A rental firm hires out industrial robots to foundries, press shops and car-body plants that need extra capacity for a few months. It needs a floor-mounted six-axis robot arm for heavy castings, dies and welding guns. Units run three shifts in oily dust, are programmed by strangers, and travel by covered lorry several times a year.

A wrong program can drive the base axis into its end stop at full speed. That must damage neither the arm's structure nor a drive, and the arm must be working again the same day. Any motor must be replaceable on the hirer's floor, with the axis zero restored by hand tools. Tools need 24 V signals and air at 5 bar on the arm. The control cabinet is supplied separately.

The maker is a mid-sized robot builder with its own machining, gear cutting, fabrication, paint and assembly, and the usual foundries, forges, moulders, heat treaters and drive and bearing suppliers.

| Item | Target or limit |
|---|---|
| Volume | 800 a year |
| Payload, at tool flange | 280 kg |
| Reach, base axis to wrist centre | 2,600 mm at every height from 400 to 1,900 mm |
| Tool moment | 1,500 N m on the first two wrist axes, 850 N m on the last |
| Speed | 90°/s main axes, 110°/s wrist |
| Base rotation | ±180°, no dead sector |
| Repeatability | 0.2 mm |
| Height folded for transport | 2,200 mm |
| Arm mass | 2,000 kg |
| Supply | 400 V, 3 kW average |
| Protection | IP54 |
| Tool face | ISO 9409-1-200-6-M12 |
| Floor frame | eight M20 bolts, at ±240/±278 and ±298/±226 mm from the base axis |
| Works cost without cabinet | €40,000 |

# The design

**1. What the load asks of the arm**

The worst static case is a level forearm with 280 kg on the flange. I set 1,705 mm from elbow to wrist centre and 270 mm on to the flange, so the payload alone gives 280 × 9.81 × 1.975 = 5.4 kN m at the elbow. The arm's own weight brings that to an estimated 7.3 kN m.

The lower arm is 1,050 mm long, with its shoulder 370 mm forward and 950 mm up. At its 76° forward limit the wrist centre reaches about 2,900 mm out at 400 mm height. At 1,900 mm height the elbow's full stretch sets the limit, with the lower arm 58° forward: about 2,930 mm. A 1,400 mm forearm would stop at about 2,550 mm at the low end.

**2. Keeping the forearm's moment off the shoulder**

A serial arm with the J3 drive in the elbow is the simple layout. J2 would then carry its own 7.2 kN m, the forearm's 7.3, and 1.5 more for a 149 kg motor and reducer at 1.02 m: 16 kN m in all. A counterweight 0.6 m behind the shoulder, balancing 597 kg at 1.02 m, would weigh about a tonne and break the mass limit.

So J3 also sits on the shoulder axis. It turns a 400 mm crank, and a 1,050 mm link behind the arm holds the forearm parallel to the crank. J2 carries only the lower arm's own weight and the weight at the elbow, and both axes use the same motor and reducer.

The price is link force. The parallelogram works between 25° and 155°, so the link carries 7.3 / (0.4 × sin 25°) = 43 kN standing and 118 kN at J3's 20 kN m peak. A spherical roller bearing with a static rating of about 500 kN joins crank and lower arm and closes that force between them.

**3. Ratios that satisfy both speed and torque**

The main motors give 40 N m lasting and reach 4,000 rpm for a move. At 228:1 and 86% efficiency that is 7.84 kN m and 105°/s. A ratio of 200 would hold only 6.9 kN m; 280 would turn at 86°/s.

| Axis | Needed | Available |
|---|---|---|
| J1 | acceleration only | 12.25 kN m peak |
| J2 | 7.2 kN m | 7.84 lasting, 20 peak |
| J3 | 7.3 kN m | 7.84 lasting, 20 peak |
| J4 | 1,500 N m plus about 60 for the hand's weight | 1,800 lasting |
| J5 | 1,500 N m plus about 60 for the hand's weight | 1,784 lasting |
| J6 | 850 N m | 960 lasting |

J1 swings about 4,900 kg m² at full stretch, of which the payload is 280 × 3.37² = 3,180. Its peak gives 2.5 rad/s², or 0.8 s to full speed. The J3 brake holds 50 × 228 = 11.4 kN m before friction.

**4. A light forearm with its motors behind the elbow**

Three 14.1 kg motors at the wrist would add 0.7 kN m to J3, which has 0.5 in hand. They go behind the elbow and drive three concentric shafts through spur pairs.

The tube is cast A356, about 45 kg. Ductile iron would add about 74 kg and cost J3 another 0.4 kN m. Near its root, at 173 mm outside and 122 mm inside, 20 kN m gives 52 MPa.

The long shafts are drawn S355 tubes with broached 42CrMo4 hubs welded on. Machining each from metre-long bar would waste material and cost. Splines let the hubs slide, and funnel mouths let the wrist couple blind.

**5. A wrist that comes apart in units**

J5's reducer carries the hand on one side and a 100 mm bore ball bearing carries it on the other. J6's motion crosses the bend axis through mitre gears and two spur gears. Each cross shaft is a preloaded cartridge that comes out whole, its screws reached through holes in its gear.

The cost aim decides the gears. Spur teeth are hobbed last in tempered 42CrMo4 and nitrided outside, which avoids gear grinding. Mitre gears have straight milled teeth, are case hardened, and are lapped in pairs outside. Straight teeth are louder than spirals, and at J6's starting torque they see up to an estimated 1,400 MPa against about 1,500 allowable.

**6. More than a full turn, and a cheap crash**

A fixed stop would leave a dead sector. A lever on the base swings 60° each way, so J1 passes 180° and stops at 185.6°.

The moving arm holds ½ × 4,900 × 1.92² = 9 kJ. A tapered S355 tongue under the turret takes it by bending at about 110 kN, and is unbolted and replaced. Five polyurethane buffers end the travel of J2 and the parallelogram.

**7. Castings and joints**

Base, table, turret, lower arm, crank, link, elbow housing and wrist body are sand-cast ductile iron. At 800 a year patterns pay, and cores give hollow sections that would need long welds in plate. The shapes carry 1.5° draft, 4 mm of machining stock and openings for core prints.

A broken elbow tail would drop the forearm and its load. J3's peak brings estimated stresses near 300 MPa there, and plain ductile iron yields at about 320. So the elbow housing is austempered before it is machined, to grade 800-10 of EN 1564. Its 500 MPa yield gives a factor of 1.67, where 1.5 is usual.

Elbow and link run on tapered roller bearings preloaded by shims, because play there would go straight into repeatability. The J4 seal plate and drum cover are turned 6061-T6; brackets and sheet covers are laser-cut S235.

**8. Lines through the turning joints**

Power, brake and encoder lines rise through a 70 mm bore on the J1 axis. They hang untied for 625 mm, so 185° twists them 296° per metre. Those for J1 to J3 branch off in the turret; the rest run inside the lower arm's back to the elbow. Air and tool signals end on a plate beneath the wrist motors.

**Making**

- Castings: milled, drilled in jigs, important bearing seats ground in line.
- Shafts and gear blanks: turned, with fitted bores and journals ground; pins turned and blackened.
- Sheet parts: laser cut, bent where needed; small ones tumbled.
- Bought: six servomotors in two sizes, six cycloidal reducers, bearings, seals, buffers, connectors and clamps.

**Assembly and service**

1. Fit the stop, cable pipe and J1 reducer to the base; add centre gear, table, turret and J1 motor.
2. Join lower arm and crank, hoist them between the cheeks, then fit reducers, plates and motors from outside.
3. Build the elbow gears and forearm tube, pin the elbow, then pin the link.
4. Slide in the three shafts; fit J4 and the wrist motors.
5. Fit adapter, wrist body, hand, J5, cartridges, J6 and flange.
6. Install the harness, grease, and set the zeros.

Every motor unscrews from outside with its pinion. Its brake goes with it, so the arm must be propped before a J2 or J3 motor comes off, and the tool before a wrist motor does. A forgotten or slipping prop would drop them on the fitter, so before release the arm needs locks for J2 and J3. For the tool, each arm is to be delivered with a height-adjustable stand and straps for 1,000 kg, against a tool of 280; neither is in the model yet. Yellow plates above the J2 and J3 motors, and on the user plate beneath the wrist motors, warn the fitter to secure arm and tool first. Reamed holes take a 10 mm pin at J1 to J3 and a two-pin gauge at J4 to J6.

**Check against the brief**

- Volume: suited to castings and jigs; capacity to be confirmed.
- Three shifts: not shown; the life of reducers, bearings and turning cables has to be worked out for a typical hire.
- Payload: not yet shown, 7.3 against 7.84 kN m at J3; that 7% margin rests on estimated weights and ratings. The forearm is to be weighed and the motors' lasting torque tested before release. A load centre more than about 0.2 m beyond the flange needs a lighter load when the forearm is level.
- Reach: met, about 2,900 mm at the worst height.
- Tool moments: met at the wrist axes, by the table above, with the hand taken as 50 kg at 0.12 m. With the full 280 kg, 1,500 N m puts the load centre 0.28 m beyond the flange, and J3 can't hold that lastingly with the forearm level. The firm is still to be asked whether it needs both at once; if so, J3 needs a stronger motor and reducer.
- Speed: met by gearing, 100°/s on the slowest main axis and 125°/s on the slowest wrist axis; to be tested loaded.
- Base rotation: met, ±185°.
- Motor change: missed at J2 and J3 until they have their locks; to be tested at the other four, as is resetting every zero with pin and gauge.
- Crash damage: open. What the tongue's 110 kN does to stop, arm and J1 reducer, with the motor still driving, must be calculated before a trial crash.
- Crash repair and repeatability: to be tested.
- Folded height: met, about 1,970 mm with the lower arm 60° back. Upright it would be about 2,500 mm.
- Mass: met. The specification says 1,760 kg, from the piece-by-piece estimate; the first arm is to be weighed.
- Supply: 400 V met; 3 kW average to be tested.
- IP54: lip seals, O-rings and gaskets are provided, but the soldered back of the elbow's user socket lies open. So do the backs of the panel's connectors, since the base is open below and through its cable pipe. All need sealed covers; to be tested.
- Air and signals: met, by a 10 × 6.5 mm hose and 24 V cores to the elbow.
- Tool face: met, 250 h8 outside, 125 H7 recess, six M12 and a 12 H7 hole on 200 mm.
- Floor bolts: met, eight 24 mm holes at the frame's positions.
- Cost: not costed; to be added up against €40,000 before release. Shared shoulder drives, hobbed gears, straight mitre teeth and welded shafts serve it.

Other weak spots are the elbow tail, whose factor on yield rests on an estimated stress, and the mitre gears' small reserve and noise.

The tail's exact stress and fatigue life have still to be worked out before release, since every hard start loads it. So has the mitre teeth's stress; if it proves too high, they must be wider.

The locks for J2 and J3 have still to be designed, also before release. They must hold 7.2 and 7.3 kN m at whatever angle a motor fails. The 10 mm zero pin can't do it: it enters at one angle only, and at 223 mm from the axis it would bear 33 kN, about 420 MPa in shear. Where the locks grip and how large they are has to be worked out; the model doesn't have them.

design.py (build123d, millimetres) builds the pieces and their assembly, and ends with product, the parts list, where each made piece names the folder of its shop programs. Its other words: bodies: what moves as one, the first standing still; joins: how the copies of a body hold; joints: a tree, each at 0 in the pose drawn; flexible: thin and springy; stops: copies that meet at the end of a range; loops: pins that close a linkage; couples: gears, screws, belts and cables; followers: pushed along until they touch; order: each copy with the way it comes from, and how far; show: about six seconds of the product at work; stands: false if it is held, hung or bolted down; mounted: what a wall, door or bench holds; pushed: stays until it is moved on; yearly: how many are made in a year; spec: the ratings, loads, sizes and flows of such a product; drives: what moves each axis; tools: tool points with their payload; harnesses: wires and cables with their ends, holds and runs, cut to length; tolerances: datums, sizes and fits that matter, by piece. Part 1 of 5:

FILE: design.py
"""Six-axis heavy-payload robot with a parallel link and a long forearm, folded for shipping."""

import math
from collections import defaultdict, namedtuple

from build123d import *


# ---------------------------------------------------------------- kinds of machined feature
# "at" is the finished face, with z pointing out of the metal.
Facing = namedtuple("Facing", "at d inner", defaults=[0])  # a round or ring-shaped face
Flat = namedtuple("Flat", "at length width")  # a face within a rectangle
Seat = namedtuple("Seat", "at d depth")  # a bore with a lead-in
Spigot = namedtuple("Spigot", "at d depth outer")  # a journal with a lead-in, and its shoulder
Groove = namedtuple("Groove", "at d cord")  # in a face, for an O-ring of that bore and cord
Gap = namedtuple("Gap", "at length width depth")  # between the prongs of a fork
ArcSlots = namedtuple("ArcSlots", "at d width depth spans")  # round-ended, on a circle; spans: (from, to) in degrees
KeySeat = namedtuple("KeySeat", "d z length")  # in a shaft along z, on its +x side
Keyway = namedtuple("Keyway", "d z0 z1 width rise", defaults=[6, 2.8])  # in a hub; DIN 6885
Neck = namedtuple("Neck", "d z0 z1")  # a round-cornered relief in a shaft
ClipGroove = namedtuple("ClipGroove", "d z0 z1")  # in a shaft, for a circlip; DIN 471
Spline = namedtuple("Spline", "d end way length", defaults=[30])  # on the end of a shaft that points this way along z
Holes = namedtuple("Holes", "at spots d depth kind sink fine", defaults=["clear", None, None])  # sink: counterbore (d, depth); fine: pitch
Races = namedtuple("Races", "d levels ball outer", defaults=[False])  # two rows of balls, each as one bead
Teeth = namedtuple("Teeth", "count z0 z1")
DriveTube = namedtuple("DriveTube", "d spline rear front")
Buffer = namedtuple("Buffer", "length width height spacing")
Bearing = namedtuple("Bearing", "kind bore outside width grams")
Motor = namedtuple("Motor", "square length pilot circle screw shaft shaft_length key socket cap")

WAYS = {"+X": (1, 0, 0), "-X": (-1, 0, 0), "+Y": (0, 1, 0), "-Y": (0, -1, 0), "+Z": (0, 0, 1), "-Z": (0, 0, -1)}


def on(way, x=0, y=0, z=0):
    """The plane through a point that faces along an axis."""
    return Plane((x, y, z), x_dir=(0, 0, 1) if "X" in way else (1, 0, 0), z_dir=WAYS[way])


def sides(y, x=0, z=0, middle=0):
    """The two planes that face outward, y to each side of the middle."""
    return [on("+Y", x, middle + y, z), on("-Y", x, middle - y, z)]


def polar(radius, angle):
    return radius * math.cos(math.radians(angle)), radius * math.sin(math.radians(angle))


def ring(d, count, start=0):
    return [polar(d / 2, start + 360 * k / count) for k in range(count)]


def mirrored(half):
    """A whole outline from the corners on one side of its first axis."""
    return half + [(u, -v, *rest) for u, v, *rest in reversed(half) if v]


def sleeve(outside, bore, z0, z1):
    return [(bore, z0), (outside, z0), (outside, z1), (bore, z1)]


# ---------------------------------------------------------------- axes and pose
SHOULDER_X, SHOULDER_Z = -370, 950
ARM_LENGTH, CRANK_LENGTH, ELBOW_RISE, FOREARM_LENGTH, HAND_LENGTH = 1050, 400, 200, 1705, 270
ARM_LEAN, HAND_BEND = 60, 120
LINK_Y = -103

# ---------------------------------------------------------------- shop sizes
# Outlines are lists of corners (u, v) or (u, v, radius); turned profiles are lists of (diameter, z).
STOCK, DRAFT, PRINT = 4, 1.5, 40  # machining allowance, draft, length of a core print
FACE_CLEAR = 9  # what a cutter clears above a machined face
LEAD_IN, SLIP, PLAY, WIDE_PLAY = 0.6, 0.02, 0.05, 0.2  # the wide play is for large spigots
TIGHT, PIN_TIGHT, SEAL_TIGHT = 0.04, 0.02, 0.3  # gears and collars go on warm, over ground bar
FLOAT = 0.8  # room behind a bearing's outer ring, which takes up the scatter of a long stack
# Shims are picked by thickness at assembly, to preload bearings and to set bevel gears; only the middle size is drawn
SHIM, GASKET, SKIM = 1, 0.5, 1.5  # a skim cleans up a screw's seat
DRILLED = 16  # smaller bores are left as drilled, without a lead-in
EDGE_BREAK = 0.4  # cut edges that a hand meets are chamfered by this, or tumbled; they are drawn square
PITCH = {4: 0.7, 5: 0.8, 6: 1, 8: 1.25, 10: 1.5, 12: 1.75, 16: 2, 20: 2.5}
CLEAR = {4: 4.5, 5: 5.5, 6: 6.6, 8: 9, 10: 11, 12: 13.5, 16: 17.5}  # ISO 273
HEAD = {4: 7, 5: 8.5, 6: 10, 8: 13, 10: 16, 12: 18, 16: 24}  # ISO 4762
HEX_KEY = {4: 3, 5: 4, 6: 5, 8: 6, 10: 8, 12: 10, 16: 14}
TAP_RUN_OUT = 2.5  # pitches of drilled hole under a thread
DRILL_POINT = 0.3  # length of a 118 degree point, in diameters
TOOLING_HOLE = 9  # castings too wide for the vise are screwed down through these
KEY, KEY_DEPTH, SHORT_KEY = 6, 3.5, 14  # a gear's tight fit carries its torque, and the key backs it up
# Spur teeth and splines are cut last, in tempered steel, so that no quench distorts them, and then go out to be nitrided.
# A maker with a gear grinder would case harden and grind them
MODULE, BEVEL_MODULE, PRESSURE_ANGLE, BACKLASH, BEVEL_BACKLASH, ROOT_RELIEF = 2.5, 4, 20, 0.08, 0.12, 0.3
SPLINE_MODULE, SPLINE_PLAY, SPLINE_LEAD, SPLINE_NECK, NECK_RADIUS = 1, 0.04, 4, 12, 1.5  # the hob runs out in the neck
END_WASHERS = {"End washer": (30, 4), "Large end washer": (40, 5)}  # outside, thickness; for an M8 screw
MASTER_PIN, MASTER_GAUGE = 10, 6  # an axis is at its zero when a pin, or a two-pin gauge, enters the reamed holes on both of its sides
# ---------------------------------------------------------------- bearings and seals
BEARINGS = {
    "Thin bearing": Bearing("ball bearing 6820 C3", 100, 125, 13, 310),
    "Pinion bearing": Bearing("sealed ball bearing 6010", 50, 80, 16, 260),
    # It closes the rear link's pull: 43 kN under the payload and 118 kN at J3's peak, against a static rating of 500 kN.
    "Crank bearing": Bearing("sealed spherical roller bearing 23024", 120, 180, 46, 4200),
    "Elbow bearing": Bearing("tapered roller bearing 32014", 70, 110, 25, 840),
    "Link bearing": Bearing("tapered roller bearing 32010", 50, 80, 20, 370),
    "J4 shaft bearing": Bearing("sealed ball bearing 6911 C3", 55, 80, 13, 190),
    "Quill bearing": Bearing("ball bearing 6907 C3", 35, 55, 10, 75),
    "Quill tail bearing": Bearing("sealed ball bearing 6707 C3", 35, 44, 5, 15),
    "Spindle bearing": Bearing("ball bearing 6004 C3", 20, 42, 12, 68),
    "Spindle tail bearing": Bearing("sealed ball bearing 6704", 20, 27, 4, 6),
    "Cross bearing": Bearing("angular contact ball bearing 7004", 20, 42, 12, 68),
    "Large needle bearing": Bearing("needle roller bearing NA 4907 C3", 35, 55, 20, 170),
}
# ISO 286 limits of the bearings' journals and seats, in micrometres. The rings run from their nominal size down (ISO 492).
LIMITS = {"k5": {20: (2, 11), 35: (2, 13), 50: (2, 13), 55: (2, 15), 100: (3, 18)},
          "g5": {20: (-16, -7)}, "g6": {100: (-34, -12)}, "g8": {120: (-66, -12)}, "G6": {55: (10, 29), 80: (10, 29)},
          "M6": {27: (-17, -4), 42: (-20, -4), 44: (-20, -4), 55: (-24, -5), 80: (-24, -5)},
          "N6": {55: (-33, -14), 80: (-33, -14), 110: (-38, -16)}, "P7": {125: (-68, -28), 180: (-68, -28)}}
SEALS = {"Large seal": (80, 110, 10), "Link seal": (60, 80, 8), "Hand seal": (100, 115, 9), "J4 seal": (60, 75, 8),
         "Wheel seal": (62, 85, 10), "Quill seal": (40, 52, 7), "Spindle seal": (20, 30, 5)}  # DIN 3760; each opens toward its grease
GROOVES = {4: (5.2, 3.2), 2: (2.8, 1.55)}  # width and depth for each cord
# Metric O-rings: bore, cord.
O_RINGS = {"J1 case O-ring": (435, 4), "J1 carrier O-ring": (355, 4), "Pipe O-ring": (88, 4), "Carrier O-ring": (250, 4),
           "Motor O-ring": (125, 4), "Tube O-ring": (210, 4), "Small O-ring": (115, 4), "Neck O-ring": (106, 2), "Wrist O-ring": (160, 2),
           "J5 case O-ring": (200, 2), "Drum O-ring": (242, 2), "Cartridge O-ring": (92, 2), "Flange O-ring": (70, 2),
           "Hub O-ring": (340, 4)}
PLUG_THREAD, PLUG_PITCH, PLUG_LENGTH, SPOT_FACE = 10, 1, 8, (18, 2)  # grease ports, ISO 9974
NIPPLE_THREAD, NIPPLE_WELL, GREASE_WAY = 5.5, (22, 10), 5


def fit(d, band):
    """A journal or seat is drawn in the middle of its band."""
    return round(d + sum(LIMITS[band][d]) / 2000, 2)


def sealed_seat(at, o_ring, depth):
    """A bore with a recess at its mouth, where an O-ring lies round the spigot."""
    d, cord = O_RINGS[o_ring]
    width, deep = GROOVES[cord]
    return [Seat(at, d, depth), Seat(at, d + 2 * width, deep)]


def grease_ports(at, spots, wall, sink=None):
    return Holes(at, spots, PLUG_THREAD, wall, "tap through", sink, PLUG_PITCH)


def grease_way(at, length, bore=GREASE_WAY, sink=None):
    """A port, and the drilling that leads on from it."""
    return [Holes(at, [(0, 0)], PLUG_THREAD, PLUG_LENGTH + 3 + (sink[1] if sink else 0), "tap", sink, PLUG_PITCH),
            Holes(at, [(0, 0)], bore, length, "pointed")]


def radial(d, angle, z, at=Plane.XY):
    """The plane that touches a round face from outside."""
    return Plane(at.location * Rot(0, 0, angle) * on("+X", d / 2, 0, z).location)


def gauge_hole(at):
    return Holes(at, [(0, 0)], MASTER_GAUGE, 7, "ream")


# ---------------------------------------------------------------- motors: z = 0 is the flange, the shaft points to +z
MAIN_MOTOR = Motor(square=174, length=230, pilot=114.3, circle=200, screw=12, shaft=35, shaft_length=79, key=10, socket=40, cap=112)
WRIST_MOTOR = Motor(square=130, length=196, pilot=110, circle=145, screw=8, shaft=24, shaft_length=52, key=8, socket=23, cap=88)
MOTOR_FLANGE, MOTOR_PILOT, MOTOR_COLLAR = 16, 4, 8
CAP_BASE, CAP_HEIGHT, CAP_SPOUT, CAP_SCREW = 26, 56, (40, 38), (8, 3)  # spout and screw head: width, height
MOTOR_SEAMS, MOTOR_SEAM = (54, 76), (1.5, 0.6)  # of the brake's housing and the end shield, from the stator's back; width, depth
BRAKE_DISC, BRAKE_COIL, DRUM_START, DRUM_END = (25, 33), 56, 60, -30  # from the stator's back; the last from its flange
SOCKET_BACK, SOCKET_HEIGHT, SOCKET_THREAD, CODER_BACK, CODER_SOCKET = 26, 18, 10, 14, 17
PLUGS = {"Main power plug": (40, 46, 52, 48), "Wrist power plug": (23, 30, 36, 36),
         "Coder plug": (17, 22, 40, 28)}  # thread, body, rise, arm
SOCKET_PITCH = {40: 1.5, 23: 1, 17: 1}


def motor_holes(motor, at):
    return Holes(at, ring(motor.circle, 4, 45), motor.screw, motor.screw * 1.5 + 4, "tap")


def motor_keyway(motor, end):
    return Keyway(motor.shaft, MOTOR_COLLAR, end, motor.key, 3.3)


# ---------------------------------------------------------------- base
BASE_HALF_X, BASE_HALF_Y, BASE_TOP, BASE_CEILING, FOOT_HEIGHT = 335, 312, 186, 166, 38
PANEL_X, J1_SEAT_Z, J1_CARRIER_D = 510, 190, 400
BASE_PLAN = mirrored([(-BASE_HALF_X, 185, 26), (-190, 185, 40), (-190, BASE_HALF_Y, 26), (200, BASE_HALF_Y, 26),
                      (200, 185, 30), (350, 185, 30), (350, 267, 26), (PANEL_X + 40, 267, 26)])
BASE_FOOT = mirrored([(-BASE_HALF_X + 2, BASE_HALF_Y - 2, 24), (BASE_HALF_X + 22, BASE_HALF_Y - 2, 24)])
BASE_ROOM = mirrored([(-317, 167, 20), (-172, 167, 40), (-172, 294, 20), (182, 294, 20),
                      (182, 167, 40), (368, 167, 40), (368, 246, 20), (PANEL_X - 20, 246, 20)])
BASE_CROWN = [(0, 170), (550, 170), (544, 195, 8), (0, 195)]
BASE_BOSS = [(0, 148), (370, 148, 10), (410, 180), (0, 180)]
PANEL_WINDOW, PANEL_SIZE, PANEL_Z, PANEL_SHEET = (138, 476), (176, 520), 92, 4
PANEL_SPOTS = [(u, v) for u in (-78, 78) for v in (-245, -60, 60, 245)]
FLOOR_SPOTS = [(i * x, j * y) for i in (1, -1) for j in (1, -1) for x, y in ((240, 278), (298, 226))]
BASE_TOOLING = Holes(on("+Z", z=FOOT_HEIGHT), [(i * 298, j * 280) for i in (1, -1) for j in (1, -1)], 10, FOOT_HEIGHT)
J1_CARRIER_SPOTS = ring(320, 18)
STOP_X, STOP_Z, STOP_SPOTS = 375, 190, [(u, v) for u in (48, 92) for v in (-29, 29)]
STOP_PAD_X, STOP_PAD, STOP_PIN_D, STOP_PIN_SUNK = 405, (176, 108), 50, 20
DRAIN_Y, DRAIN_THREAD, DRAIN_PITCH, DRAIN_LENGTH, DRAIN_FACE = -115, 20, 1.5, 10, on("-Y", 0, -307, 158)  # J1's grease outlet
SIDE_PAD = (70, 44, 8, 0, -274)  # length, width, corner, x, y
RATING_PLATE = (66, 58, 3)  # length, height, corner
# Warning plates stand above the J2 and J3 motors, and on the user plate's rear face, beneath the wrist motors
WARNING_PLATE, SHOULDER_WARNING, USER_WARNING_Z = (60, 32, 3), (0, 196, 320), 69
RATING_FACE = Plane(on("-Y", -55, -BASE_HALF_Y, -STOCK).location * Rot(-DRAFT, 0, 0) * Pos(0, 74))
J1_MASTER_SPOT = polar(320, -25)
HANGER_X, HANGER_Z, BRACKET_SPOTS = 300, 160, [(-30, 0), (30, 0)]
BRACKET_Y, BRACKET_SHEET, BRACKET_FOOT, BRACKET_SCREW_Y = -20, 4, 60, -58
PIPE_D, PIPE_BORE, PIPE_FLANGE, PIPE_FLANGE_Z = 80, 70, 108, 184
# A cast cone breaks the lower edge of the pipe's bore, where the cables come in
PIPE_CORE = [(0, 140), (PIPE_D + 20, 140), (PIPE_D - 2 * STOCK, 154), (PIPE_D - 4 * STOCK, 230), (0, 230)]
BASE_CUTS = {
    "sole": [Flat(on("-Z", x=90), 900, 700)],
    "under": [Facing(on("-Z", HANGER_X, BRACKET_SCREW_Y, HANGER_Z), 130),
              Holes(on("-Z", HANGER_X, BRACKET_SCREW_Y, HANGER_Z), BRACKET_SPOTS, 8, 15, "tap")],
    "top": [Seat(on("+Z", z=195), J1_CARRIER_D, 5), Seat(on("+Z", z=J1_SEAT_Z), PIPE_FLANGE + 2, 6),
            Seat(on("+Z", z=PIPE_FLANGE_Z), PIPE_D, 38), Groove(on("+Z", z=PIPE_FLANGE_Z), *O_RINGS["Pipe O-ring"]),
            Groove(on("+Z", z=J1_SEAT_Z), *O_RINGS["J1 carrier O-ring"]), Holes(on("+Z", z=J1_SEAT_Z), J1_CARRIER_SPOTS, 16, 31, "tap"),
            Flat(on("+Z", STOP_PAD_X, 0, STOP_Z), 196, 130), Seat(on("+Z", STOP_X, 0, STOP_Z), STOP_PIN_D, STOP_PIN_SUNK),
            Holes(on("+Z", STOP_X, 0, STOP_Z), STOP_SPOTS, 16, 30, "tap through")],
    "rear": [Flat(on("+X", PANEL_X, 0, PANEL_Z), 220, 560), Holes(on("+X", PANEL_X, 0, PANEL_Z), PANEL_SPOTS, 6, 14, "tap")],
    "jig": [Holes(on("+Z", z=FOOT_HEIGHT), FLOOR_SPOTS, 24, FOOT_HEIGHT),  # for M20 floor bolts
            Holes(DRAIN_FACE, [(0, 0)], DRAIN_THREAD, DRAIN_LENGTH + 4, "tap", fine=DRAIN_PITCH),
            Holes(DRAIN_FACE, [(0, 0)], 17.5, 200, "pointed"), Holes(on("+Z", 0, DRAIN_Y, J1_SEAT_Z), [(0, 0)], 13, 30, "pointed"),
            Holes(on("+Z", z=BASE_TOP), [J1_MASTER_SPOT], MASTER_PIN, 12, "ream")],
    "tooling": [BASE_TOOLING],
}
CABLE_PIPE = [(PIPE_BORE, 150), (PIPE_D - PLAY, 150), (PIPE_D - PLAY, PIPE_FLANGE_Z), (PIPE_FLANGE, PIPE_FLANGE_Z),
              (PIPE_FLANGE, J1_SEAT_Z - WIDE_PLAY), (PIPE_D, J1_SEAT_Z - WIDE_PLAY), (PIPE_D, 403), (PIPE_D - 4, 410),
              (PIPE_BORE, 410)]  # the cone leads the seal's lip on

# Panel fittings: (u up, v toward -y) from the middle of the panel.
POWER_INLETS, CODER_INLET = [(0, 212), (0, 150)], (-14, 90)
POWER_INLET_LENGTH, CODER_INLET_LENGTH, INLET_WIDTH, INLET_DEPTH = 108, 81, 35, 24  # panel cut-outs of sizes 24 B and 16 B
INLETS = [*((POWER_INLET_LENGTH, at) for at in POWER_INLETS), (CODER_INLET_LENGTH, CODER_INLET)]
BATTERY_AT, BATTERY_BOX, BATTERY_LID, BATTERY_DEPTH = (0, -4), (80, 80), (116, 90), 66
BATTERY_SPOTS, CELL_SPOTS, CELL_D, CELL_LENGTH = [(-49, 0), (49, 0)], ring(50, 4, 45), 34, 61.5  # IEC R20
LID_SHEET, BATTERY_BOX_SPOTS = 3, [(u, v) for u in (-49, 49) for v in (-30, 30)]
AIR_INLET, USER_INLET, EARTH_AT, AIR_THREAD, USER_THREAD = (46, -205), (-10, -205), (-45, -120), 20, 28

# The swinging stop lets J1 pass half a turn each way. The dog passes over the lever and pushes its finger along, until a shoulder
# of the lever meets the block's heel, with J1 at 185.6 degrees. In a crash the dog's soft, tapered tongue bends at about 110 kN and
# takes up the arm's 9 kJ; it is then replaced
STOP_SWING, HEEL_HALF, LEVER_Z, LEVER_HEIGHT, LEVER_REACH, FINGER_D, FINGER_TOP = 60, 40, 28, 42, 88, 40, 79
STOP_PLATE = mirrored([(-55, 50, 12), (114, 50, 12)])
HEEL = [(71, LEVER_Z - 2), (104, LEVER_Z - 2), (102, LEVER_Z + 30, 2), (73, LEVER_Z + 30, 2)]
STOP_HOLES = Holes(on("+Z", z=LEVER_Z), STOP_SPOTS, CLEAR[16], LEVER_Z, sink=(26, 17))
STOP_CUTS = {"under": [Flat(on("-Z", x=30), 190, 120)], "top": [Seat(on("+Z", z=LEVER_Z), STOP_PIN_D, LEVER_Z + 1), STOP_HOLES]}
LEVER = mirrored([(*polar(47, 180 - HEEL_HALF - STOP_SWING), 2), (24, 45, 40), (LEVER_REACH + 24, 21, 20)])[::-1] + [(0, 0)]
LEVER_EYE = [(0, -STOCK), (68, -STOCK), (66, LEVER_HEIGHT), (0, LEVER_HEIGHT)]
FINGER = [(0, LEVER_HEIGHT - 1), (44, LEVER_HEIGHT - 1), (44, LEVER_HEIGHT), (FINGER_D + 1, LEVER_HEIGHT + 6, 6),
          (FINGER_D - 0.5, FINGER_TOP, 3), (0, FINGER_TOP)]
LEVER_CUTS = [Flat(on("-Z", x=40), 170, 120), Seat(on("-Z"), STOP_PIN_D + 0.3, LEVER_HEIGHT + 1)]
STOP_PIN_HEAD = LEVER_Z + LEVER_HEIGHT + 1
STOP_PIN = [(0, -STOP_PIN_SUNK), (STOP_PIN_D - PLAY, -STOP_PIN_SUNK), (STOP_PIN_D - PLAY, 1), (STOP_PIN_D + PLAY, 2),
            (STOP_PIN_D + PLAY, STOP_PIN_HEAD), (64, STOP_PIN_HEAD), (64, STOP_PIN_HEAD + 6), (0, STOP_PIN_HEAD + 6)]
STOP_SHEET = 30
DOG = mirrored([(-465, 11, 4), (-425, 15), (-322, 30, 14), polar(322, 163), (*polar(322, 153), 8),
                (*polar(274, 153), 8), polar(274, 171)])
DOG_SPOTS = [polar(298, 180 + side * a) for side in (1, -1) for a in (10, 16.5, 23)]
DOG_HOLES = Holes(on("-Z"), DOG_SPOTS, CLEAR[16], STOP_SHEET)

# ---------------------------------------------------------------- J1 drive
J1_CASE_Z, J1_CASE_SPIGOT, J1_WHEEL_Z, J1_BEARING_Z, J1_SEAL_Z = 300, 420, 330, 375, 391
J1_CASE = [(400.2, 200), (520, 200), (520, J1_CASE_Z), (J1_CASE_SPIGOT - 2 * PLAY, J1_CASE_Z),
           (J1_CASE_SPIGOT - 2 * PLAY, 319), (400.2, 319)]  # the spigot centres the table before the wheel's bearing meets its seat
J1_CARRIER = [(84, J1_SEAT_Z), (J1_CARRIER_D - WIDE_PLAY, J1_SEAT_Z), (J1_CARRIER_D - WIDE_PLAY, 320), (150.2, 320),
              (150.2, 240), (84, 240)]
J1_INPUT = [(86, 240.1), (150, 240.1), (150, J1_WHEEL_Z), (100 - PLAY, J1_WHEEL_Z), (100 - PLAY, 334), (86, 334)]
J1_CARRIER_HOLES = Holes(on("+Z", z=320), J1_CARRIER_SPOTS, CLEAR[16], 130, sink=(26, 17))
J1_CRANK_BORES = Holes(on("+Z", z=320), ring(2 * DRAIN_Y, 3, 90), 30, 130)  # the grease passes down along the crankshafts
J1_WHEEL_TEETH, J1_PINION_TEETH = Teeth(96, J1_WHEEL_Z, 355), Teeth(24, 133, 162)
J1_JOURNAL = fit(100, "k5")
J1_WHEEL = [(100, J1_WHEEL_Z), (245, J1_WHEEL_Z), (245, 355), (108, 355), (108, J1_BEARING_Z), (J1_JOURNAL, J1_BEARING_Z), (J1_JOURNAL, 388),
            (86, 388), (86, 335), (100, 335)]
J1_WHEEL_HOLES = Holes(on("+Z", z=355), ring(130, 8), CLEAR[8], 25)
# The pinion has a bearing of its own close over its teeth. Of the 2.6 kN on them at a start, 0.7 kN reach the motor.
J1_PINION_SEAT, PINION_JOURNAL, PINION_BEARING_Z, PINION_SHOULDER_Z = 154, fit(50, "k5"), 102, 118
PINION_NECK, PINION_GROOVE, CIRCLIP = Neck(51, 121, J1_PINION_TEETH.z0), ClipGroove(47, PINION_BEARING_Z - 2.15, PINION_BEARING_Z), (56, 2)
J1_PINION = [(35, MOTOR_COLLAR), (49.8, MOTOR_COLLAR), (49.8, 94), (PINION_JOURNAL, 95), (PINION_JOURNAL, PINION_SHOULDER_Z),
             (55, PINION_SHOULDER_Z), (55, 133), (65, 133), (65, 162), (41, 162), (41, J1_PINION_SEAT), (35, J1_PINION_SEAT)]
J1_MOTOR_ANGLE, J1_MOTOR_Z = 50, 490
J1_MOTOR_XY = polar(MODULE * (J1_WHEEL_TEETH.count + J1_PINION_TEETH.count) / 2, J1_MOTOR_ANGLE)
J1_MOTOR_FACE = Plane((*J1_MOTOR_XY, J1_MOTOR_Z), x_dir=(*polar(1, J1_MOTOR_ANGLE - 90), 0), z_dir=(0, 0, 1))

# ---------------------------------------------------------------- table
TABLE_TOP, LAND_GAP = 345, 34  # the land stops this many degrees short of the motor
TABLE = [(0, 296), (692, 296), (690, 316, 6), (610, 338, 10), (412, 340, 6), (400, 396, 16), (170, 396, 4), (160, 406, 3), (0, 406)]
TABLE_LAND = [(452, 330), (598, 330), (594, TABLE_TOP + STOCK), (456, TABLE_TOP + STOCK)]
TABLE_ROOM = [(0, 295), (414, 295), (410, 325, 4), (384, 326, 4), (378, 384, 12), (170, 384, 4), (160, 371, 3), (0, 371)]
TABLE_TOWER = [(0, 330), (230, 330), (224, J1_MOTOR_Z + STOCK, 3), (0, J1_MOTOR_Z + STOCK)]
TOWER_ROOM = [(0, 398), (176, 398, 10), (176, 456, 10), (150, 468), (100, 470), (96, 540), (0, 540)]
TOWER_SUMP, SUMP_RADIUS = [(0, 335), (150, 335, 10), (150, 440, 10), (0, 440)], 172
# A web across the tower carries the pinion's bearing, and leaves the grease a way past it
PINION_BOSS, PINION_WEB, PINION_WEB_Z = [(72, 369), (106, 369, 3), (108, 402, 3), (72, 402)], mirrored([(85, 90), (195, 90)]), (384, 398)
PINION_BORE = Seat(on("+Z", *J1_MOTOR_XY, 402), fit(80, "G6"), 34)
POST_X, POST_Z = -135, 400
POST_BOSS = [(0, -23), (84, -23), (90, -10), (0, -10)]  # keeps the post's screws out of the grease
TABLE_PORTS = grease_ports(on("+Z", z=396), [(40, -140), (-90, 110)], 12, SPOT_FACE)
J1_CASE_SPOTS = [polar(240, J1_MOTOR_ANGLE + 45 + 13.5 * k) for k in range(21)]
TURRET_REAR_SPOTS = [polar(270, a) for a in (-90, -70, -50, -30, -10, 10, 90)]
TURRET_FRONT_SPOTS = [polar(270, a) for a in range(140, 221, 10)]
TURRET_DOWELS = [polar(270, a) for a in (-40, 135)]
TABLE_HOLES = Holes(on("+Z", z=TABLE_TOP), J1_CASE_SPOTS, CLEAR[12], 45, sink=(20, 14))
TABLE_CUTS = {
    "under": [Facing(on("-Z", z=J1_CASE_Z), 524, 380), Seat(on("-Z", z=J1_CASE_Z), J1_CASE_SPIGOT, 20),
              Facing(on("-Z", z=J1_BEARING_Z), 190),
              Seat(on("-Z", z=J1_BEARING_Z), 125 + SLIP, 13 + FLOAT), Seat(on("-Z", z=388 + FLOAT), 110, J1_SEAL_Z + 10 - 388 - FLOAT),
              Groove(on("-Z", z=J1_CASE_Z), *O_RINGS["J1 case O-ring"])],
    "brim": [Facing(on("-Z", z=J1_CASE_Z), 710, 520)],
    "top": [Facing(J1_MOTOR_FACE, 240), Seat(J1_MOTOR_FACE, MAIN_MOTOR.pilot, 6), motor_holes(MAIN_MOTOR, J1_MOTOR_FACE),
            Groove(J1_MOTOR_FACE, *O_RINGS["Motor O-ring"]), PINION_BORE,
            Facing(on("+Z", POST_X, BRACKET_SCREW_Y, POST_Z), 116),
            Holes(on("+Z", POST_X, BRACKET_SCREW_Y, POST_Z), BRACKET_SPOTS, 8, 14, "tap"), TABLE_PORTS],
    "land": [Facing(on("+Z", z=TABLE_TOP), 610, 446)],
    "jig": [TABLE_HOLES, Holes(on("+Z", z=TABLE_TOP), TURRET_REAR_SPOTS + TURRET_FRONT_SPOTS, 16, 45, "tap through"),
            Holes(on("+Z", z=TABLE_TOP), TURRET_DOWELS, 12, 16, "ream"), Holes(on("-Z", z=J1_CASE_Z), DOG_SPOTS, 16, 23, "tap"),
            Holes(on("-Z", *J1_MASTER_SPOT, J1_CASE_Z), [(0, 0)], MASTER_PIN, 36, "ream")],
}

# ---------------------------------------------------------------- turret
CHEEK_IN, CHEEK_OUT, CHEEK_FACE, CHEEK_BORE, FOOT_TOP, TURRET_FLOOR = 205, 280, 295, 426, 385, 430
TURRET_SIDE = [(-438, 410, 20), (92, 410), (92, 586), (63, 606, 25), (42, 828, 60), (-58, 980, 60), (-220, 1070), (-560, 930),
               (-640, 842, 24)]
TURRET_PLAN = mirrored([(-700, CHEEK_OUT), (-100, CHEEK_OUT, 50), (-28, 251, 50), (90, 230)])
FRONT_EDGE, FRONT_SLANT, FRONT_FACET = (-432, 412), 25, 42
CHEEK_RING = [(0, CHEEK_IN), (504, CHEEK_IN, 5), (499, CHEEK_FACE + STOCK), (0, CHEEK_FACE + STOCK)]
TURRET_FOOT = [(0, TABLE_TOP - STOCK), (589, TABLE_TOP - STOCK), (586, FOOT_TOP, 5), (502, FOOT_TOP, 4), (496, 592, 8), (0, 592)]
TURRET_CHIN = [(0, 360), (584, 360), (580, 425), (0, 425)]
MOTOR_WALL = [(0, TABLE_TOP + 1), (286, TABLE_TOP + 1), (276, 590, 8), (0, 590)]
TURRET_WELL, MOTOR_WELL = 468, 252
# The cheeks' rear edges hold the arm from tipping. They keep their thickness down into the wells, but for the J1 motor's way, and
# taper into the wall; corners (z, y)
CHEEK_ROOT, CHEEK_ROOT_HALF = [(1010, CHEEK_IN), (575, CHEEK_IN), (480, 245), (1010, 245)], 100
MOTOR_WAY = (MAIN_MOTOR.square + 10, 15, 15)  # square, corner, radius
# Polyurethane blocks on steel plates. The lower arm meets one with its front and one with its lug, both squarely
BUFFERS, BUFFER_PLATE = {"Buffer": Buffer(150, 80, 42, 44), "Tall buffer": Buffer(90, 70, 56, 56), "Deep buffer": Buffer(110, 56, 92, 70)}, 6
STOP_LEAN, LUG_X, LUG_SEAT_X = 76.5, -79, -505
FORWARD_SEAT = Plane(Pos(SHOULDER_X, 0, SHOULDER_Z) * Rot(0, -90 - STOP_LEAN, 0) * Pos(138, 68, 239.3) * Rot(180, 0, 90))
BACKWARD_SEAT = on("+X", LUG_SEAT_X, 125, 665)
TURRET_BUFFERS = {"Buffer": FORWARD_SEAT, "Tall buffer": BACKWARD_SEAT}
TURRET_ROOM = [(-422, TURRET_FLOOR, 20), (0, TURRET_FLOOR), (0, 600), (130, 600), (130, 1240), (-700, 1240),
               *(tuple(FORWARD_SEAT.from_local_coords((0, v)))[::2] for v in (-144, 42)), (-520, 698), (-545, 698)]
LUG_SEAT, LUG_SEAT_Y = [(LUG_SEAT_X, 600), (LUG_SEAT_X, 730, 6), (-560, 730), (-515, 600)], 84
CHEEK_POCKET = [(-412, 434, 12), (-96, 434, 20), (-96, 900, 8), (-215, 712, 200), (-498, 688, 20)]
CHEEK_POCKET_Y = 262
REAR_NOTCH = [(477, -80, 30), (640, -100), (640, 150), (477, 135, 30)]
CHEEK_ROOM = [(0, 0), (418, 0), (418, 216), (466, 219, 8), (466, 250, 8), (418, 254), (418, CHEEK_FACE + STOCK),
              (410, CHEEK_FACE + PRINT), (0, CHEEK_FACE + PRINT)]
LEAD_HOLE, LEAD_X, LEAD_Z = 25, -6, 635
SHOULDER_OUTER_SPOTS, SHOULDER_INNER_SPOTS, SHOULDER_CASE_SPOTS = ring(458, 12, 15), ring(290, 20), ring(392, 24, 7.5)
FORK_LIFT_X, FORK_LIFT_Z = (-411, -380, -349, -181, -152, -123), 460
CHEEK_SMALL_HOLES = [(-221, 510), (-185, 510), (-149, 510), (-440, 640), (-70, 900)]
CHEEK_PADS = [(70, 62, 6, -11, 685, 258), (58, 68, 8, -597, 794, 288), (40, 40, 4, -562, 1084, 288)]  # length, height, corner, x, z, y of the face
CHEEK_SCREW_HOLES = [(-32, 485, 253, 21, "tap through"), (-9, 485, 251, 18, "tap through"), (24, 820, 243, 12, "tap")]  # x, z, y, depth
MASTER_RADIUS, MASTER_ANGLE = 223, -30
SHOULDER_MASTER_SPOT = [polar(MASTER_RADIUS, MASTER_ANGLE)]  # through the plate and the cheek, into the arm or the crank
TURRET_HOLES = [Holes(on("+Z", z=top), spots, CLEAR[16], top - TABLE_TOP, sink=(25.5, SKIM))
                for top, spots in ((FOOT_TOP, TURRET_REAR_SPOTS), (TURRET_FLOOR, TURRET_FRONT_SPOTS))]


def buffer_spots(name):
    return ring(BUFFERS[name].spacing, 2)


def buffer_holes(name, at):
    return Holes(at, buffer_spots(name), 8, 16, "tap")


TURRET_CUTS = {
    "foot": [Facing(on("-Z", z=TABLE_TOP), 610, 446)],
    **{name: [Facing(at, 506, 412), Seat(at, CHEEK_BORE, 16), Holes(at, SHOULDER_OUTER_SPOTS, 16, 31, "tap"),
              Holes(at, SHOULDER_MASTER_SPOT, MASTER_PIN, CHEEK_FACE - CHEEK_IN + 1, "ream")]
       for name, at in zip(("arm side", "crank side"), sides(CHEEK_FACE, SHOULDER_X, SHOULDER_Z))},
    "screws": TURRET_HOLES,
    "jig": [Holes(on("-Z", z=TABLE_TOP), [(x, -y) for x, y in TURRET_DOWELS], 12, 16, "ream"),
            *(buffer_holes(name, at) for name, at in TURRET_BUFFERS.items()),
            *[Holes(at, [(0, 0)], 6, *hole) for x, z, y, *hole in CHEEK_SCREW_HOLES for at in sides(y, x, z)],
            *[Holes(at, [(x, 0) for x in FORK_LIFT_X], 12, CHEEK_OUT - CHEEK_POCKET_Y, "tap through")
              for at in sides(CHEEK_OUT, z=FORK_LIFT_Z)],
            *[Holes(at, [(0, 0)], LEAD_HOLE, 48) for at in sides(252, LEAD_X, LEAD_Z)]],
    "drains": [Holes(on("+Z", z=TURRET_FLOOR), [(x, y) for x in (-330, -385) for y in (-150, 0, 150)], TOOLING_HOLE, 20)],
    "tooling": [Holes(at, [(0, 0)], 10, 80, "tap through") for x, z in CHEEK_SMALL_HOLES for at in sides(CHEEK_OUT, x, z)],
}

# ---------------------------------------------------------------- shoulder drives: z runs outward from the robot's middle
HUB_FACE, HUB_BACK, CASE_D, CARRIER_FACE, CARRIER_D, SHOULDER_MOTOR_Z = 165, 104, 370, 285, 325, 330
HUB_SEAT = 21
SHOULDER_CASE = [(320.2, 144.1), (CASE_D - WIDE_PLAY, 144.1), (CASE_D - WIDE_PLAY, HUB_FACE), (412, HUB_FACE), (412, 195), (CASE_D, 195),
                 (CASE_D, 270), (320.2, 270)]  # an open ring: the hub closes the grease bath
SHOULDER_CARRIER = [(56.2, 146), (320, 146), (320, 270.1), (CARRIER_D - WIDE_PLAY, 270.1),
                    (CARRIER_D - WIDE_PLAY, CARRIER_FACE), (56.2, CARRIER_FACE)]
SHOULDER_INPUT = [(35, MOTOR_COLLAR), (56, MOTOR_COLLAR), (56, 100), (42, 110), (42, 184), (15, 184), (15, 112),
                  (9, 112), (9, 82), (35, 82)]
SHOULDER_CASE_HOLES = Holes(on("+Z", z=195), SHOULDER_CASE_SPOTS, CLEAR[12], 30)
SHOULDER_PLATE = [(72, 280), (342, 280, 2), (350, 298, 3), (398, 298, 3), (404, 283), (433, 283), (434, 291),
                  (498, 291), (500, 316), (499, 320, 2),
                  (352, 320, 3), (346, 326, 3), (252, 326, 3), (246, 334), (72, 334), (66, 316)]
PLATE_OUTER_HOLES = Holes(on("+Z", z=320), SHOULDER_OUTER_SPOTS, CLEAR[16], 25, sink=(28, 2))
PLATE_INNER_HOLES = Holes(on("+Z", z=326), SHOULDER_INNER_SPOTS, CLEAR[16], 41, sink=(28, 2))
PLATE_PORTS = grease_ports(on("+Z", z=SHOULDER_MOTOR_Z), ring(214, 2), 42)
PLATE_CUTS = {
    "inner": [Spigot(on("-Z", z=283), CHEEK_BORE - WIDE_PLAY, 12, 510), Seat(on("-Z", z=280), CARRIER_D, 5),
              Groove(on("-Z", z=CARRIER_FACE), *O_RINGS["Carrier O-ring"]), Seat(on("-Z", z=CARRIER_FACE), 232, 3)],
    "outer": [Facing(on("+Z", z=SHOULDER_MOTOR_Z), 270), Seat(on("+Z", z=SHOULDER_MOTOR_Z), MAIN_MOTOR.pilot, 6),
              motor_holes(MAIN_MOTOR, on("+Z", z=SHOULDER_MOTOR_Z)), PLATE_OUTER_HOLES, PLATE_INNER_HOLES,
              Groove(on("+Z", z=SHOULDER_MOTOR_Z), *O_RINGS["Motor O-ring"]), PLATE_PORTS,
              Holes(on("+Z", z=320), ring(458, 6, -4) + ring(458, 6, 4), 8, 14, "tap"),
              Holes(on("+Z", z=320), SHOULDER_MASTER_SPOT, CLEAR[MASTER_PIN], 30)],
    "tooling": [Holes(on("+Z", z=320), ring(366, 4, 45), TOOLING_HOLE, 22)],
}
HUB = [(0, HUB_BACK), (422, HUB_BACK, 6), (418, HUB_FACE + STOCK), (0, HUB_FACE + STOCK)]
HUB_ROOM = [(0, 128), (294, 124, 6), (298, 148), (CASE_D - 9, 148, 3), (CASE_D - 8, HUB_FACE + STOCK + 1),
            (0, HUB_FACE + STOCK + 1)]


def hub_cuts(at, rise=0):
    """rise: the angle at which the hub's own x stands over the floor when it is mastered."""
    master = [polar(MASTER_RADIUS, MASTER_ANGLE + rise)]
    return [Facing(at, 428, 350), Seat(at, CASE_D, HUB_SEAT), Groove(at.offset(-HUB_SEAT), *O_RINGS["Hub O-ring"]),
            Holes(at, SHOULDER_CASE_SPOTS, 12, 23, "tap"), Holes(at, master, MASTER_PIN, 20, "ream")]


# ---------------------------------------------------------------- lower arm: x from the shoulder to the elbow, z to its front
ARM_BACK, ARM_WALL = -55, 11
ARM_FLOOR = ARM_BACK + ARM_WALL
# Rows: x, y from, y to, z from, z to, corner radius.
ARM_ROWS = [(0, 70, 158, ARM_BACK, 188, 20), (110, -10, 158, ARM_BACK, 196, 22), (205, -88, 160, ARM_BACK, 199, 24),
            (300, -148, 162, ARM_BACK, 200, 24), (390, -165, 165, ARM_BACK, 201, 24), (610, -170, 170, ARM_BACK, 201, 24),
            (680, -174, 174, ARM_BACK, 188, 24), (950, -198, 198, ARM_BACK, 118, 22), (ARM_LENGTH, -206, 206, ARM_BACK, 84, 20)]
ARM_TROUGH = [(230, 20, 100, 206, 300, 30), (400, -112, 122, 172, 300, 36), (610, -128, 128, 160, 300, 38),
              (760, -140, 140, 128, 300, 38), (920, -156, 156, 84, 300, 38)]
ARM_ROOM = [(35, 60, 100, ARM_FLOOR, 170, 16), (130, -6, 100, ARM_FLOOR, 178, 16), (215, -72, 98, ARM_FLOOR, 182, 16),
            (330, -142, 150, ARM_FLOOR, 172, 16),
            (420, -153, 153, ARM_FLOOR, 159, 16), (610, -158, 158, ARM_FLOOR, 149, 16), (740, -164, 164, ARM_FLOOR, 122, 20),
            (810, -150, 150, ARM_FLOOR, 98, 50), (900, -90, 90, ARM_FLOOR, 66, 50)]  # the walls swell into the fork's root
ARM_WINDOW = [(135, -22, 25), (270, -40, 25), (270, 88, 25), (135, 88, 25)]
FORK_GAP = mirrored([(838, 140, 40), (1200, 140)])  # the prongs hold the elbow bearings' thrust, and are thickened inward
EAR_IN, EAR_FACE, ELBOW_PIN_D = 135, 221, 80
EAR = [(0, EAR_IN), (150, EAR_IN, 4), (176, 149, 6), (174, EAR_FACE + STOCK, 3), (0, EAR_FACE + STOCK)]
# The link's pull keeps its direction on the arm, so the crank bearing's inner ring may slide; the outer is pressed into the crank.
TRUNNION_D, TRUNNION_END, CRANK_BEARING_WIDTH = 180, -114, BEARINGS["Crank bearing"].width
CRANK_BEARING_Y = TRUNNION_END + CRANK_BEARING_WIDTH
TRUNNION = [(0, TRUNNION_END), (128, TRUNNION_END), (128, -72), (132, -72), (132, -64), (TRUNNION_D, -47, 8), (TRUNNION_D, 120), (0, 120)]
TRUNNION_ROOM = [(0, -190), (90, -190), (90, -62), (156, -36, 10), (156, 110, 20), (0, 110)]
ELBOW_PIN_SPOTS = ring(125, 6)
CABLE_Y, ARM_CLAMPS_X = 30, (320, 790)
# At full stretch a heel under the elbow's tail meets the black block in the arm's back, 350 from the elbow. The loaded forearm's
# 2.3 kJ squeeze it by 28
ELBOW_FOLDED, ELBOW_STRETCHED = -6, 126.4  # J2 + J3 at the parallelogram's buffers; the controller keeps it between -5 and 125
STRETCH_X, STRETCH_Y, STRETCH_Z = 700, -46, ARM_BACK - 8
STRETCH_FLOOR = STRETCH_Z + BUFFERS["Deep buffer"].height
STRETCH_SEAT = on("-Z", STRETCH_X, STRETCH_Y, STRETCH_FLOOR)
# Its pocket leaves it room to bulge, and stands on a bulkhead across the arm
STRETCH_POCKET, STRETCH_BOX, STRETCH_BOX_TOP = (134, 80, 16), (152, 98, 25), STRETCH_FLOOR + 22  # length, width, corner
BULKHEAD, BULKHEAD_Z = mirrored([(STRETCH_X - 7, 180), (STRETCH_X + 7, 180)]), 5
# The crank's prongs meet a buffer on a strip across the arm's back, which a strut ties to the front wall.
ARM_STRIP, ARM_STRIP_Z = [(274, -180, 6), (366, -180, 20), (450, -166, 6), (450, -22, 6), (274, -22, 6)], (-58, -32)
ARM_BUFFER, ARM_STRUT = Plane((320, LINK_Y, ARM_STRIP_Z[0]), x_dir=(0, 1, 0), z_dir=(0, 0, -1)), (32, 325, -46)  # strut: d, x, y
# The lug on the hub, as it stands at the lean at which it meets the turret's buffer
ARM_LUG, ARM_LUG_Y = [(LUG_X, -160), (LUG_X, -336, 6), (-40, -336, 12), (40, -170)], (90, 160)
ARM_PORTS = grease_ports(on("-Y", y=HUB_BACK), [polar(128, a) for a in (150, 210)], 22)  # J2's grease outlets
CLAMPS = {"Trunk clamp": (32, 52, 29), "Arm clamp": (23, 40, 21)}  # bore, screw spacing, height of the bore; DIN 3015-1 groups 5 and 4
CLAMP_LENGTH = 30
COVER_SHEET, HAND_HOLE = 2, (110, 76, 25, 620, 70)  # length, width, corner, x, y
ARM_COVER, ARM_COVER_SPOTS = (335, 138, 8, 702.5, 67), [(548, 70), (822, 70)]
WINDOW_COVER, WINDOW_COVER_SPOTS = (76, 122, 6, 312, 44), [(ARM_CLAMPS_X[0], 90)]
EAR_SCREWS = [Holes(at, [(0, 0)], 10, 18, "tap", SPOT_FACE) for at in sides(198, 945, 8)]  # they blank the threads for a hose bracket
ARM_SMALL_HOLES = [(400, 30), (400, 55), (400, 80), (400, 105), (790, 30), (790, 70)]


def clamp_spots(name):
    return [(0, side * CLAMPS[name][1] / 2) for side in (1, -1)]

ARM_CUTS = {
    "hub": hub_cuts(on("+Y", y=HUB_FACE), 90 - ARM_LEAN),
    "trunnion": [Spigot(on("-Y", y=TRUNNION_END), fit(120, "g8"), CRANK_BEARING_WIDTH + FLOAT, 170)],
    **{name: [Facing(at, 186), Seat(at, ELBOW_PIN_D, 88), Holes(at, ELBOW_PIN_SPOTS, 8, 18, "tap"), screw]
       for name, at, screw in zip(("hub ear", "crank ear"), sides(EAR_FACE, ARM_LENGTH), EAR_SCREWS)},
    "jig": [*[Holes(on("-Z", x, CABLE_Y, ARM_BACK), clamp_spots("Arm clamp"), CLEAR[6], ARM_WALL) for x in ARM_CLAMPS_X],
            buffer_holes("Buffer", ARM_BUFFER), buffer_holes("Deep buffer", STRETCH_SEAT), ARM_PORTS,
            Holes(on("-Z", z=ARM_BACK), [(x, -y) for x, y in ARM_COVER_SPOTS + WINDOW_COVER_SPOTS], 6, ARM_WALL, "tap through"),
            Holes(on("-Z", ARM_LENGTH, 0, -88), [(0, 162), (0, -162)], 10, 16, "tap")],
    "tooling": [Holes(at, [(0, 0)], 10, 45, "tap through") for x, z in ARM_SMALL_HOLES for at in sides(184, x, z)],
}
# The black shell on which the harness rolls round the trunnion.
GUARD_Y, GUARD_SHEET, GUARD_MIDDLE, GUARD_SPAN, GUARD_SCREWS_Y = (-42, 100), 2, 240, 160, (-22, 50)
GUARD_FACE = Plane((0, 0, 0), x_dir=(0, 1, 0), z_dir=(polar(1, GUARD_MIDDLE)[0], 0, polar(1, GUARD_MIDDLE)[1]))
GUARD_SPOTS = [(y, 0) for y in GUARD_SCREWS_Y]
ARM_CUTS["jig"].append(Holes(GUARD_FACE.offset(TRUNNION_D / 2), GUARD_SPOTS, 6, 12, "tap through"))

# ---------------------------------------------------------------- crank and rear link
EYE_D, EYE_HALF, FORK_HALF, PRONG_FACE, LINK_PIN_D, LINK_NECK_D, LINK_PIN_SPOTS = 120, 41, 43, 73, 50, 60, ring(82, 6)
CRANK_ANVIL = [(389.6, 64, 40), (285, 17.4, 20)]  # the prongs' edge, which lies flat on the arm's buffer when the elbow is folded
CRANK_WEB = [(60, -186), (330, -62, 60), (330, 10), (245, 20, 100), (180, 48), (120, 15)]
CRANK_FORK = [(235, -92, 20), (CRANK_LENGTH + 62, -58, 56), (CRANK_LENGTH + 62, 64, 56), *CRANK_ANVIL, (240, 17.4, 20)]
# A gusset carries the inner prong down to the hub's back; y: its outline there
CRANK_GUSSET = {-HUB_BACK - 6: [(148, -40, 14), (270, -40, 6), (270, 14, 6), (148, -6, 14)],
                -36: [(220, -34, 14), (270, -34, 6), (270, 11, 6), (220, 3, 14)]}
CRANK_SLOT = [(305, -130), (520, -130), (520, 110), (190, 110), (190, 19.7), (310, -61.2, 8)]
# At full stretch a buffer on the slot's floor meets the link, and helps to stop the motor. Two flats on the hub leave it 6 degrees
SLOT_SLOPE = 34
HUB_FLATS, HUB_FLAT_Y, HUB_FLAT_WALL = {26: 126, 7: 128}, 131.5, 10  # slope: distance from the axis
CRANK_BUFFER = Plane(Pos(CRANK_SLOT[4][0], LINK_Y, CRANK_SLOT[4][1]) * Rot(0, SLOT_SLOPE, 0) * Pos(82, 0))
CRANK_PORTS = grease_ports(on("+Y", y=-HUB_BACK), ring(256, 12)[:8], 23)  # it is screwed down by these; plugged, they are J3's outlets
CRANK_BOSS = [(0, 110), (226, 110), (220, -CRANK_BEARING_Y - STOCK, 3), (0, -CRANK_BEARING_Y - STOCK)]
CRANK_BOSS_ROOM = [(0, 117), (168, 117, 2), (172, 56), (0, 56)]
FORK_PAD = 72
CRANK_PIN_FACE = on("-Y", CRANK_LENGTH, LINK_Y - PRONG_FACE)
FORK_GAP_CUT = Gap(on("+X", CRANK_LENGTH + 40, LINK_Y), 100, 2 * FORK_HALF, 80)


def pin_cuts(at, depth):
    return [Facing(at, 124), Seat(at, LINK_NECK_D, PRONG_FACE - FORK_HALF + 1), Holes(at, [(0, 0)], LINK_PIN_D, depth, "bore"),
            Holes(at, LINK_PIN_SPOTS, 8, 16, "tap")]


CRANK_CUTS = {
    "outer": [*hub_cuts(on("-Y", y=-HUB_FACE)), *pin_cuts(CRANK_PIN_FACE, 144.5)],
    "inner": [Facing(on("+Y", y=CRANK_BEARING_Y), 240), Seat(on("+Y", y=CRANK_BEARING_Y), fit(180, "P7"), CRANK_BEARING_WIDTH)],
    "fork": [FORK_GAP_CUT],
    "jig": [buffer_holes("Tall buffer", CRANK_BUFFER)],
    "tooling": [CRANK_PORTS],
}
LINK_SIDE = [(0, -54), (410, -160, 200), (ARM_LENGTH, -34), (ARM_LENGTH, 54), (900, 50, 300), (390, -26, 200), (0, 46)]
LINK_HALF, LINK_BEARING_Y, LINK_SEAT, LINK_SHOULDER = 26, 11, fit(80, "N6"), 73  # the shoulder bears on the cups only, and clears the cages
LINK_EYE = [(56, 0), (60, -EYE_HALF - STOCK), (EYE_D - 3, -EYE_HALF - STOCK, 3), (EYE_D, 0), (EYE_D - 3, EYE_HALF + STOCK, 3),
            (60, EYE_HALF + STOCK)]
LINK_CUTS = {way: [cut for x in (0, ARM_LENGTH) for cut in (Facing(on(way, x, y), 130), Seat(on(way, x, y), LINK_SEAT, EYE_HALF - LINK_BEARING_Y))]
             for way, y in (("+Y", EYE_HALF), ("-Y", -EYE_HALF))}
LINK_CUTS["+Y"] += [Seat(on("+Y", x, LINK_BEARING_Y), LINK_SHOULDER, 2 * LINK_BEARING_Y + 1) for x in (0, ARM_LENGTH)]
# The link is screwed down through its eyes, where the forks hide the holes
LINK_TOOLING_SPOTS = [(x, v) for x in (45, ARM_LENGTH - 45) for v in (-21, 21)]
LINK_TOOLING = [Holes(at, LINK_TOOLING_SPOTS, d, depth + STOCK, "pointed") for d, depth in ((CLEAR[6], EYE_HALF), (14, 8))
                for at in sides(EYE_HALF + STOCK)]
# Pins: z = 0 under the black cap, on its shim. The step in each pin presses on a bearing's inner ring
LINK_CAP_D, ELBOW_CAP_D, LINK_STEP, ELBOW_STEP = 105, 164, -42 - SHIM, -100 - SHIM
LINK_PIN = [(0, -140), (LINK_PIN_D - SLIP, -140), (LINK_PIN_D - SLIP, LINK_STEP), (LINK_NECK_D - 0.03, LINK_STEP), (LINK_NECK_D - 0.03, 0),
            (LINK_CAP_D, 0), (LINK_CAP_D, 12), (0, 12)]
LINK_PIN_HOLES = Holes(on("+Z", z=12), LINK_PIN_SPOTS, CLEAR[8], 12, sink=(15, 5))
LINK_PIN_WAY = grease_way(on("+Z", z=12), 90, 8, NIPPLE_WELL)
LINK_PIN_OUTLET = Holes(radial(LINK_PIN_D, 90, -PRONG_FACE - SHIM), [(0, 0)], GREASE_WAY, LINK_PIN_D / 2, "pointed")  # between the bearings
LINK_SPACER = sleeve(LINK_NECK_D, LINK_PIN_D + PLAY, LINK_BEARING_Y + 20, FORK_HALF)
ELBOW_PIN = [(0, -125), (70 - SLIP, -125), (70 - SLIP, ELBOW_STEP), (ELBOW_PIN_D - 0.03, ELBOW_STEP), (ELBOW_PIN_D - 0.03, 0),
             (ELBOW_CAP_D, 0), (ELBOW_CAP_D, 14), (0, 14)]
ELBOW_PIN_HOLES = Holes(on("+Z", z=14), ELBOW_PIN_SPOTS, CLEAR[8], 14, sink=(15, 8))
ELBOW_PIN_WAY = grease_way(on("+Z", z=14), 72, 8, NIPPLE_WELL)
ELBOW_PIN_OUTLET = Holes(on("-Z", z=-125), [(0, 0)], 8, 72, "pointed")  # behind the bearing

# ---------------------------------------------------------------- elbow housing: origin on the elbow axis, x to the rear
TUBE_X, MOTOR_X, LUG_FACE, ELBOW_BEARING_Y, ELBOW_SEAT = 48, 184, 132, 96, fit(110, "N6")
ELBOW_BARREL = [(0, TUBE_X - STOCK), (284, TUBE_X - STOCK), (294, 80, 20), (294, 168, 10), (0, 168)]
GEAR_ROOM = [(0, -20), (152, -20), (152, 78, 4), (268, 78, 4), (268, 152, 4), (84, 152), (78, 150), (0, 150)]
MOTOR_BLOCK = mirrored([(188, 0, 22), (-13, 202, 22), (-118, 104, 20), (-156, 104, 12)])  # (up, across) from the forearm axis
MOTOR_BLOCK_X = 128
ELBOW_SIDE = [(-86, -86, 84), (60, -86, 84), (100, -50, 40), (160, -50, 16), (160, 150, 16), (52, 150, 16),
              (52, 54), (-40, 54, 16), (-86, 30, 30)]
LUG = [(0, 84), (150, 84), (146, LUG_FACE + STOCK), (0, LUG_FACE + STOCK)]
LUG_ROOM = [(0, 92), (98, 92, 3), (102, LUG_FACE + PRINT), (0, LUG_FACE + PRINT)]
CABLE_TUNNEL = [(-120, -82), (44, -82, 16), (44, 50, 16), (-120, 50)]
TUNNEL_MOUTH, ELBOW_POCKET = [(0, -82), (80, -82), (80, 50), (0, 50)], [(70, -30, 12), (134, -30, 12), (134, 44, 12),
        (70, 44, 12)]
TAIL_ROWS = [(120, -124, -52, -48, 80, 10), (180, -130, -46, -46, 80, 10), (245, -168, -34, 4, 80, 10),
             (300, -182, -32, -14, 68, 10), (CRANK_LENGTH, -182, -32, -56, 56, 10)]
TAIL_NOSE = [(0, -184), (EYE_D, -184, 8), (EYE_D, LINK_Y + PRONG_FACE + STOCK, 3), (0, LINK_Y + PRONG_FACE + STOCK)]
# The slot is full width only for the link's eye. Its shank swings in a narrower one, between ribs that carry the tail's neck
TAIL_SLOT = [(130, -90), (130, -52), (206, -2, 100), (250, 2, 80), (310, -12, 10), (340, 100), (500, 100), (500, -90)]
SHANK_SLOT, SHANK_SLOT_HALF = [(200, -20), (240, 22, 40), (325, 44, 20), (340, 100), (350, -20)], LINK_HALF + 5
# A fillet runs from the tail's top up to the motor face
TAIL_FILLET = [(150, 60), (150, 108), (MOTOR_X + STOCK, 108), (MOTOR_X + STOCK, 93), (204, 81, 40), (250, 77), (250, 60)]
TAIL_FILLET_Y = (-124, -52)
TAIL_POCKET = [(120, 0), (176, 22, 12), (176, 44, 10), (120, 44)]  # it cores out the tail's root
# The heel, from the middle of the face that meets the arm's buffer: a foot beside the link, and a rib up to the inner prong
HEEL_FACE = Plane(Rot(0, ARM_LEAN - 90 - ELBOW_STRETCHED, 0) * Pos(STRETCH_X - ARM_LENGTH, STRETCH_Y, STRETCH_Z) * Rot(-90, 0, 0))
TAIL_FOOT, TAIL_FOOT_HALF = [(-54, 0, 3), (54, 0, 3), (54, 26, 6), (-54, 26, 6)], 26
TAIL_RIB, TAIL_RIB_HALF = [(-52, 10), (52, 10), (52, 70), (-52, 70)], 12
TUBE_SPOTS, TUBE_DOWELS, WHEEL_CARRIER_SPOTS = ring(250, 18), ring(250, 2, 90), ring(178, 6)
ELBOW_FRONT = on("-X", TUBE_X, 0, ELBOW_RISE)
# Wrist motors: wheel teeth, angle round the forearm from the top, way that the plugs point, where the wheel's teeth start.
PINION_TEETH, WHEEL_WIDTH = 24, 20
WRIST_DRIVES = {"J4": (54, 100, 45, 82), "J5": (54, -100, -45, 104), "J6": (44, 0, -45, 126)}
GEARBOX_BACK = on("+X", MOTOR_X, 0, ELBOW_RISE)


def wrist_motor_face(axis):
    teeth, angle, plugs, _ = WRIST_DRIVES[axis]
    return Plane(GEARBOX_BACK.location * Pos(*polar(MODULE * (teeth + PINION_TEETH) / 2, angle)) * Rot(0, 0, plugs))


GATE_PAD, GATE_PAD_D = on("+Y", 157, 194, ELBOW_RISE - 13), 44  # where the casting is poured
TAIL_PIN_FACE = on("+Y", CRANK_LENGTH, LINK_Y + PRONG_FACE)
USER_Y, USER_WIDTH, USER_TOP, USER_END_X, USER_BOTTOM, USER_SHEET = 46, 112, 92, 442, -74, 3
USER_TAB = Holes(on("+X", MOTOR_X + USER_SHEET, USER_Y, 62), [(0, -36), (0, 36)], CLEAR[8], USER_SHEET)
USER_TAB_BOTTOM, USER_CLAMP_X, USER_SOCKET_Z, USER_AIR_Z = 50, 262, 30, -34
USER_EARTH = Holes(on("+X", USER_END_X, 4, -60), [(0, 0)], 4, USER_SHEET, "tap through")  # for the screen of the tool's cable
ELBOW_PORTS = [grease_ports(at, [(0, 0)], 31, SPOT_FACE) for at in sides(131, 94, ELBOW_RISE + 84)]
PORT_BOSS = [(0, -26), (28, -26), (26, 0, 2), (0, 0)]
ELBOW_DRAIN = grease_way(on("-Y", 142, -192, ELBOW_RISE - 13), 62, 8)
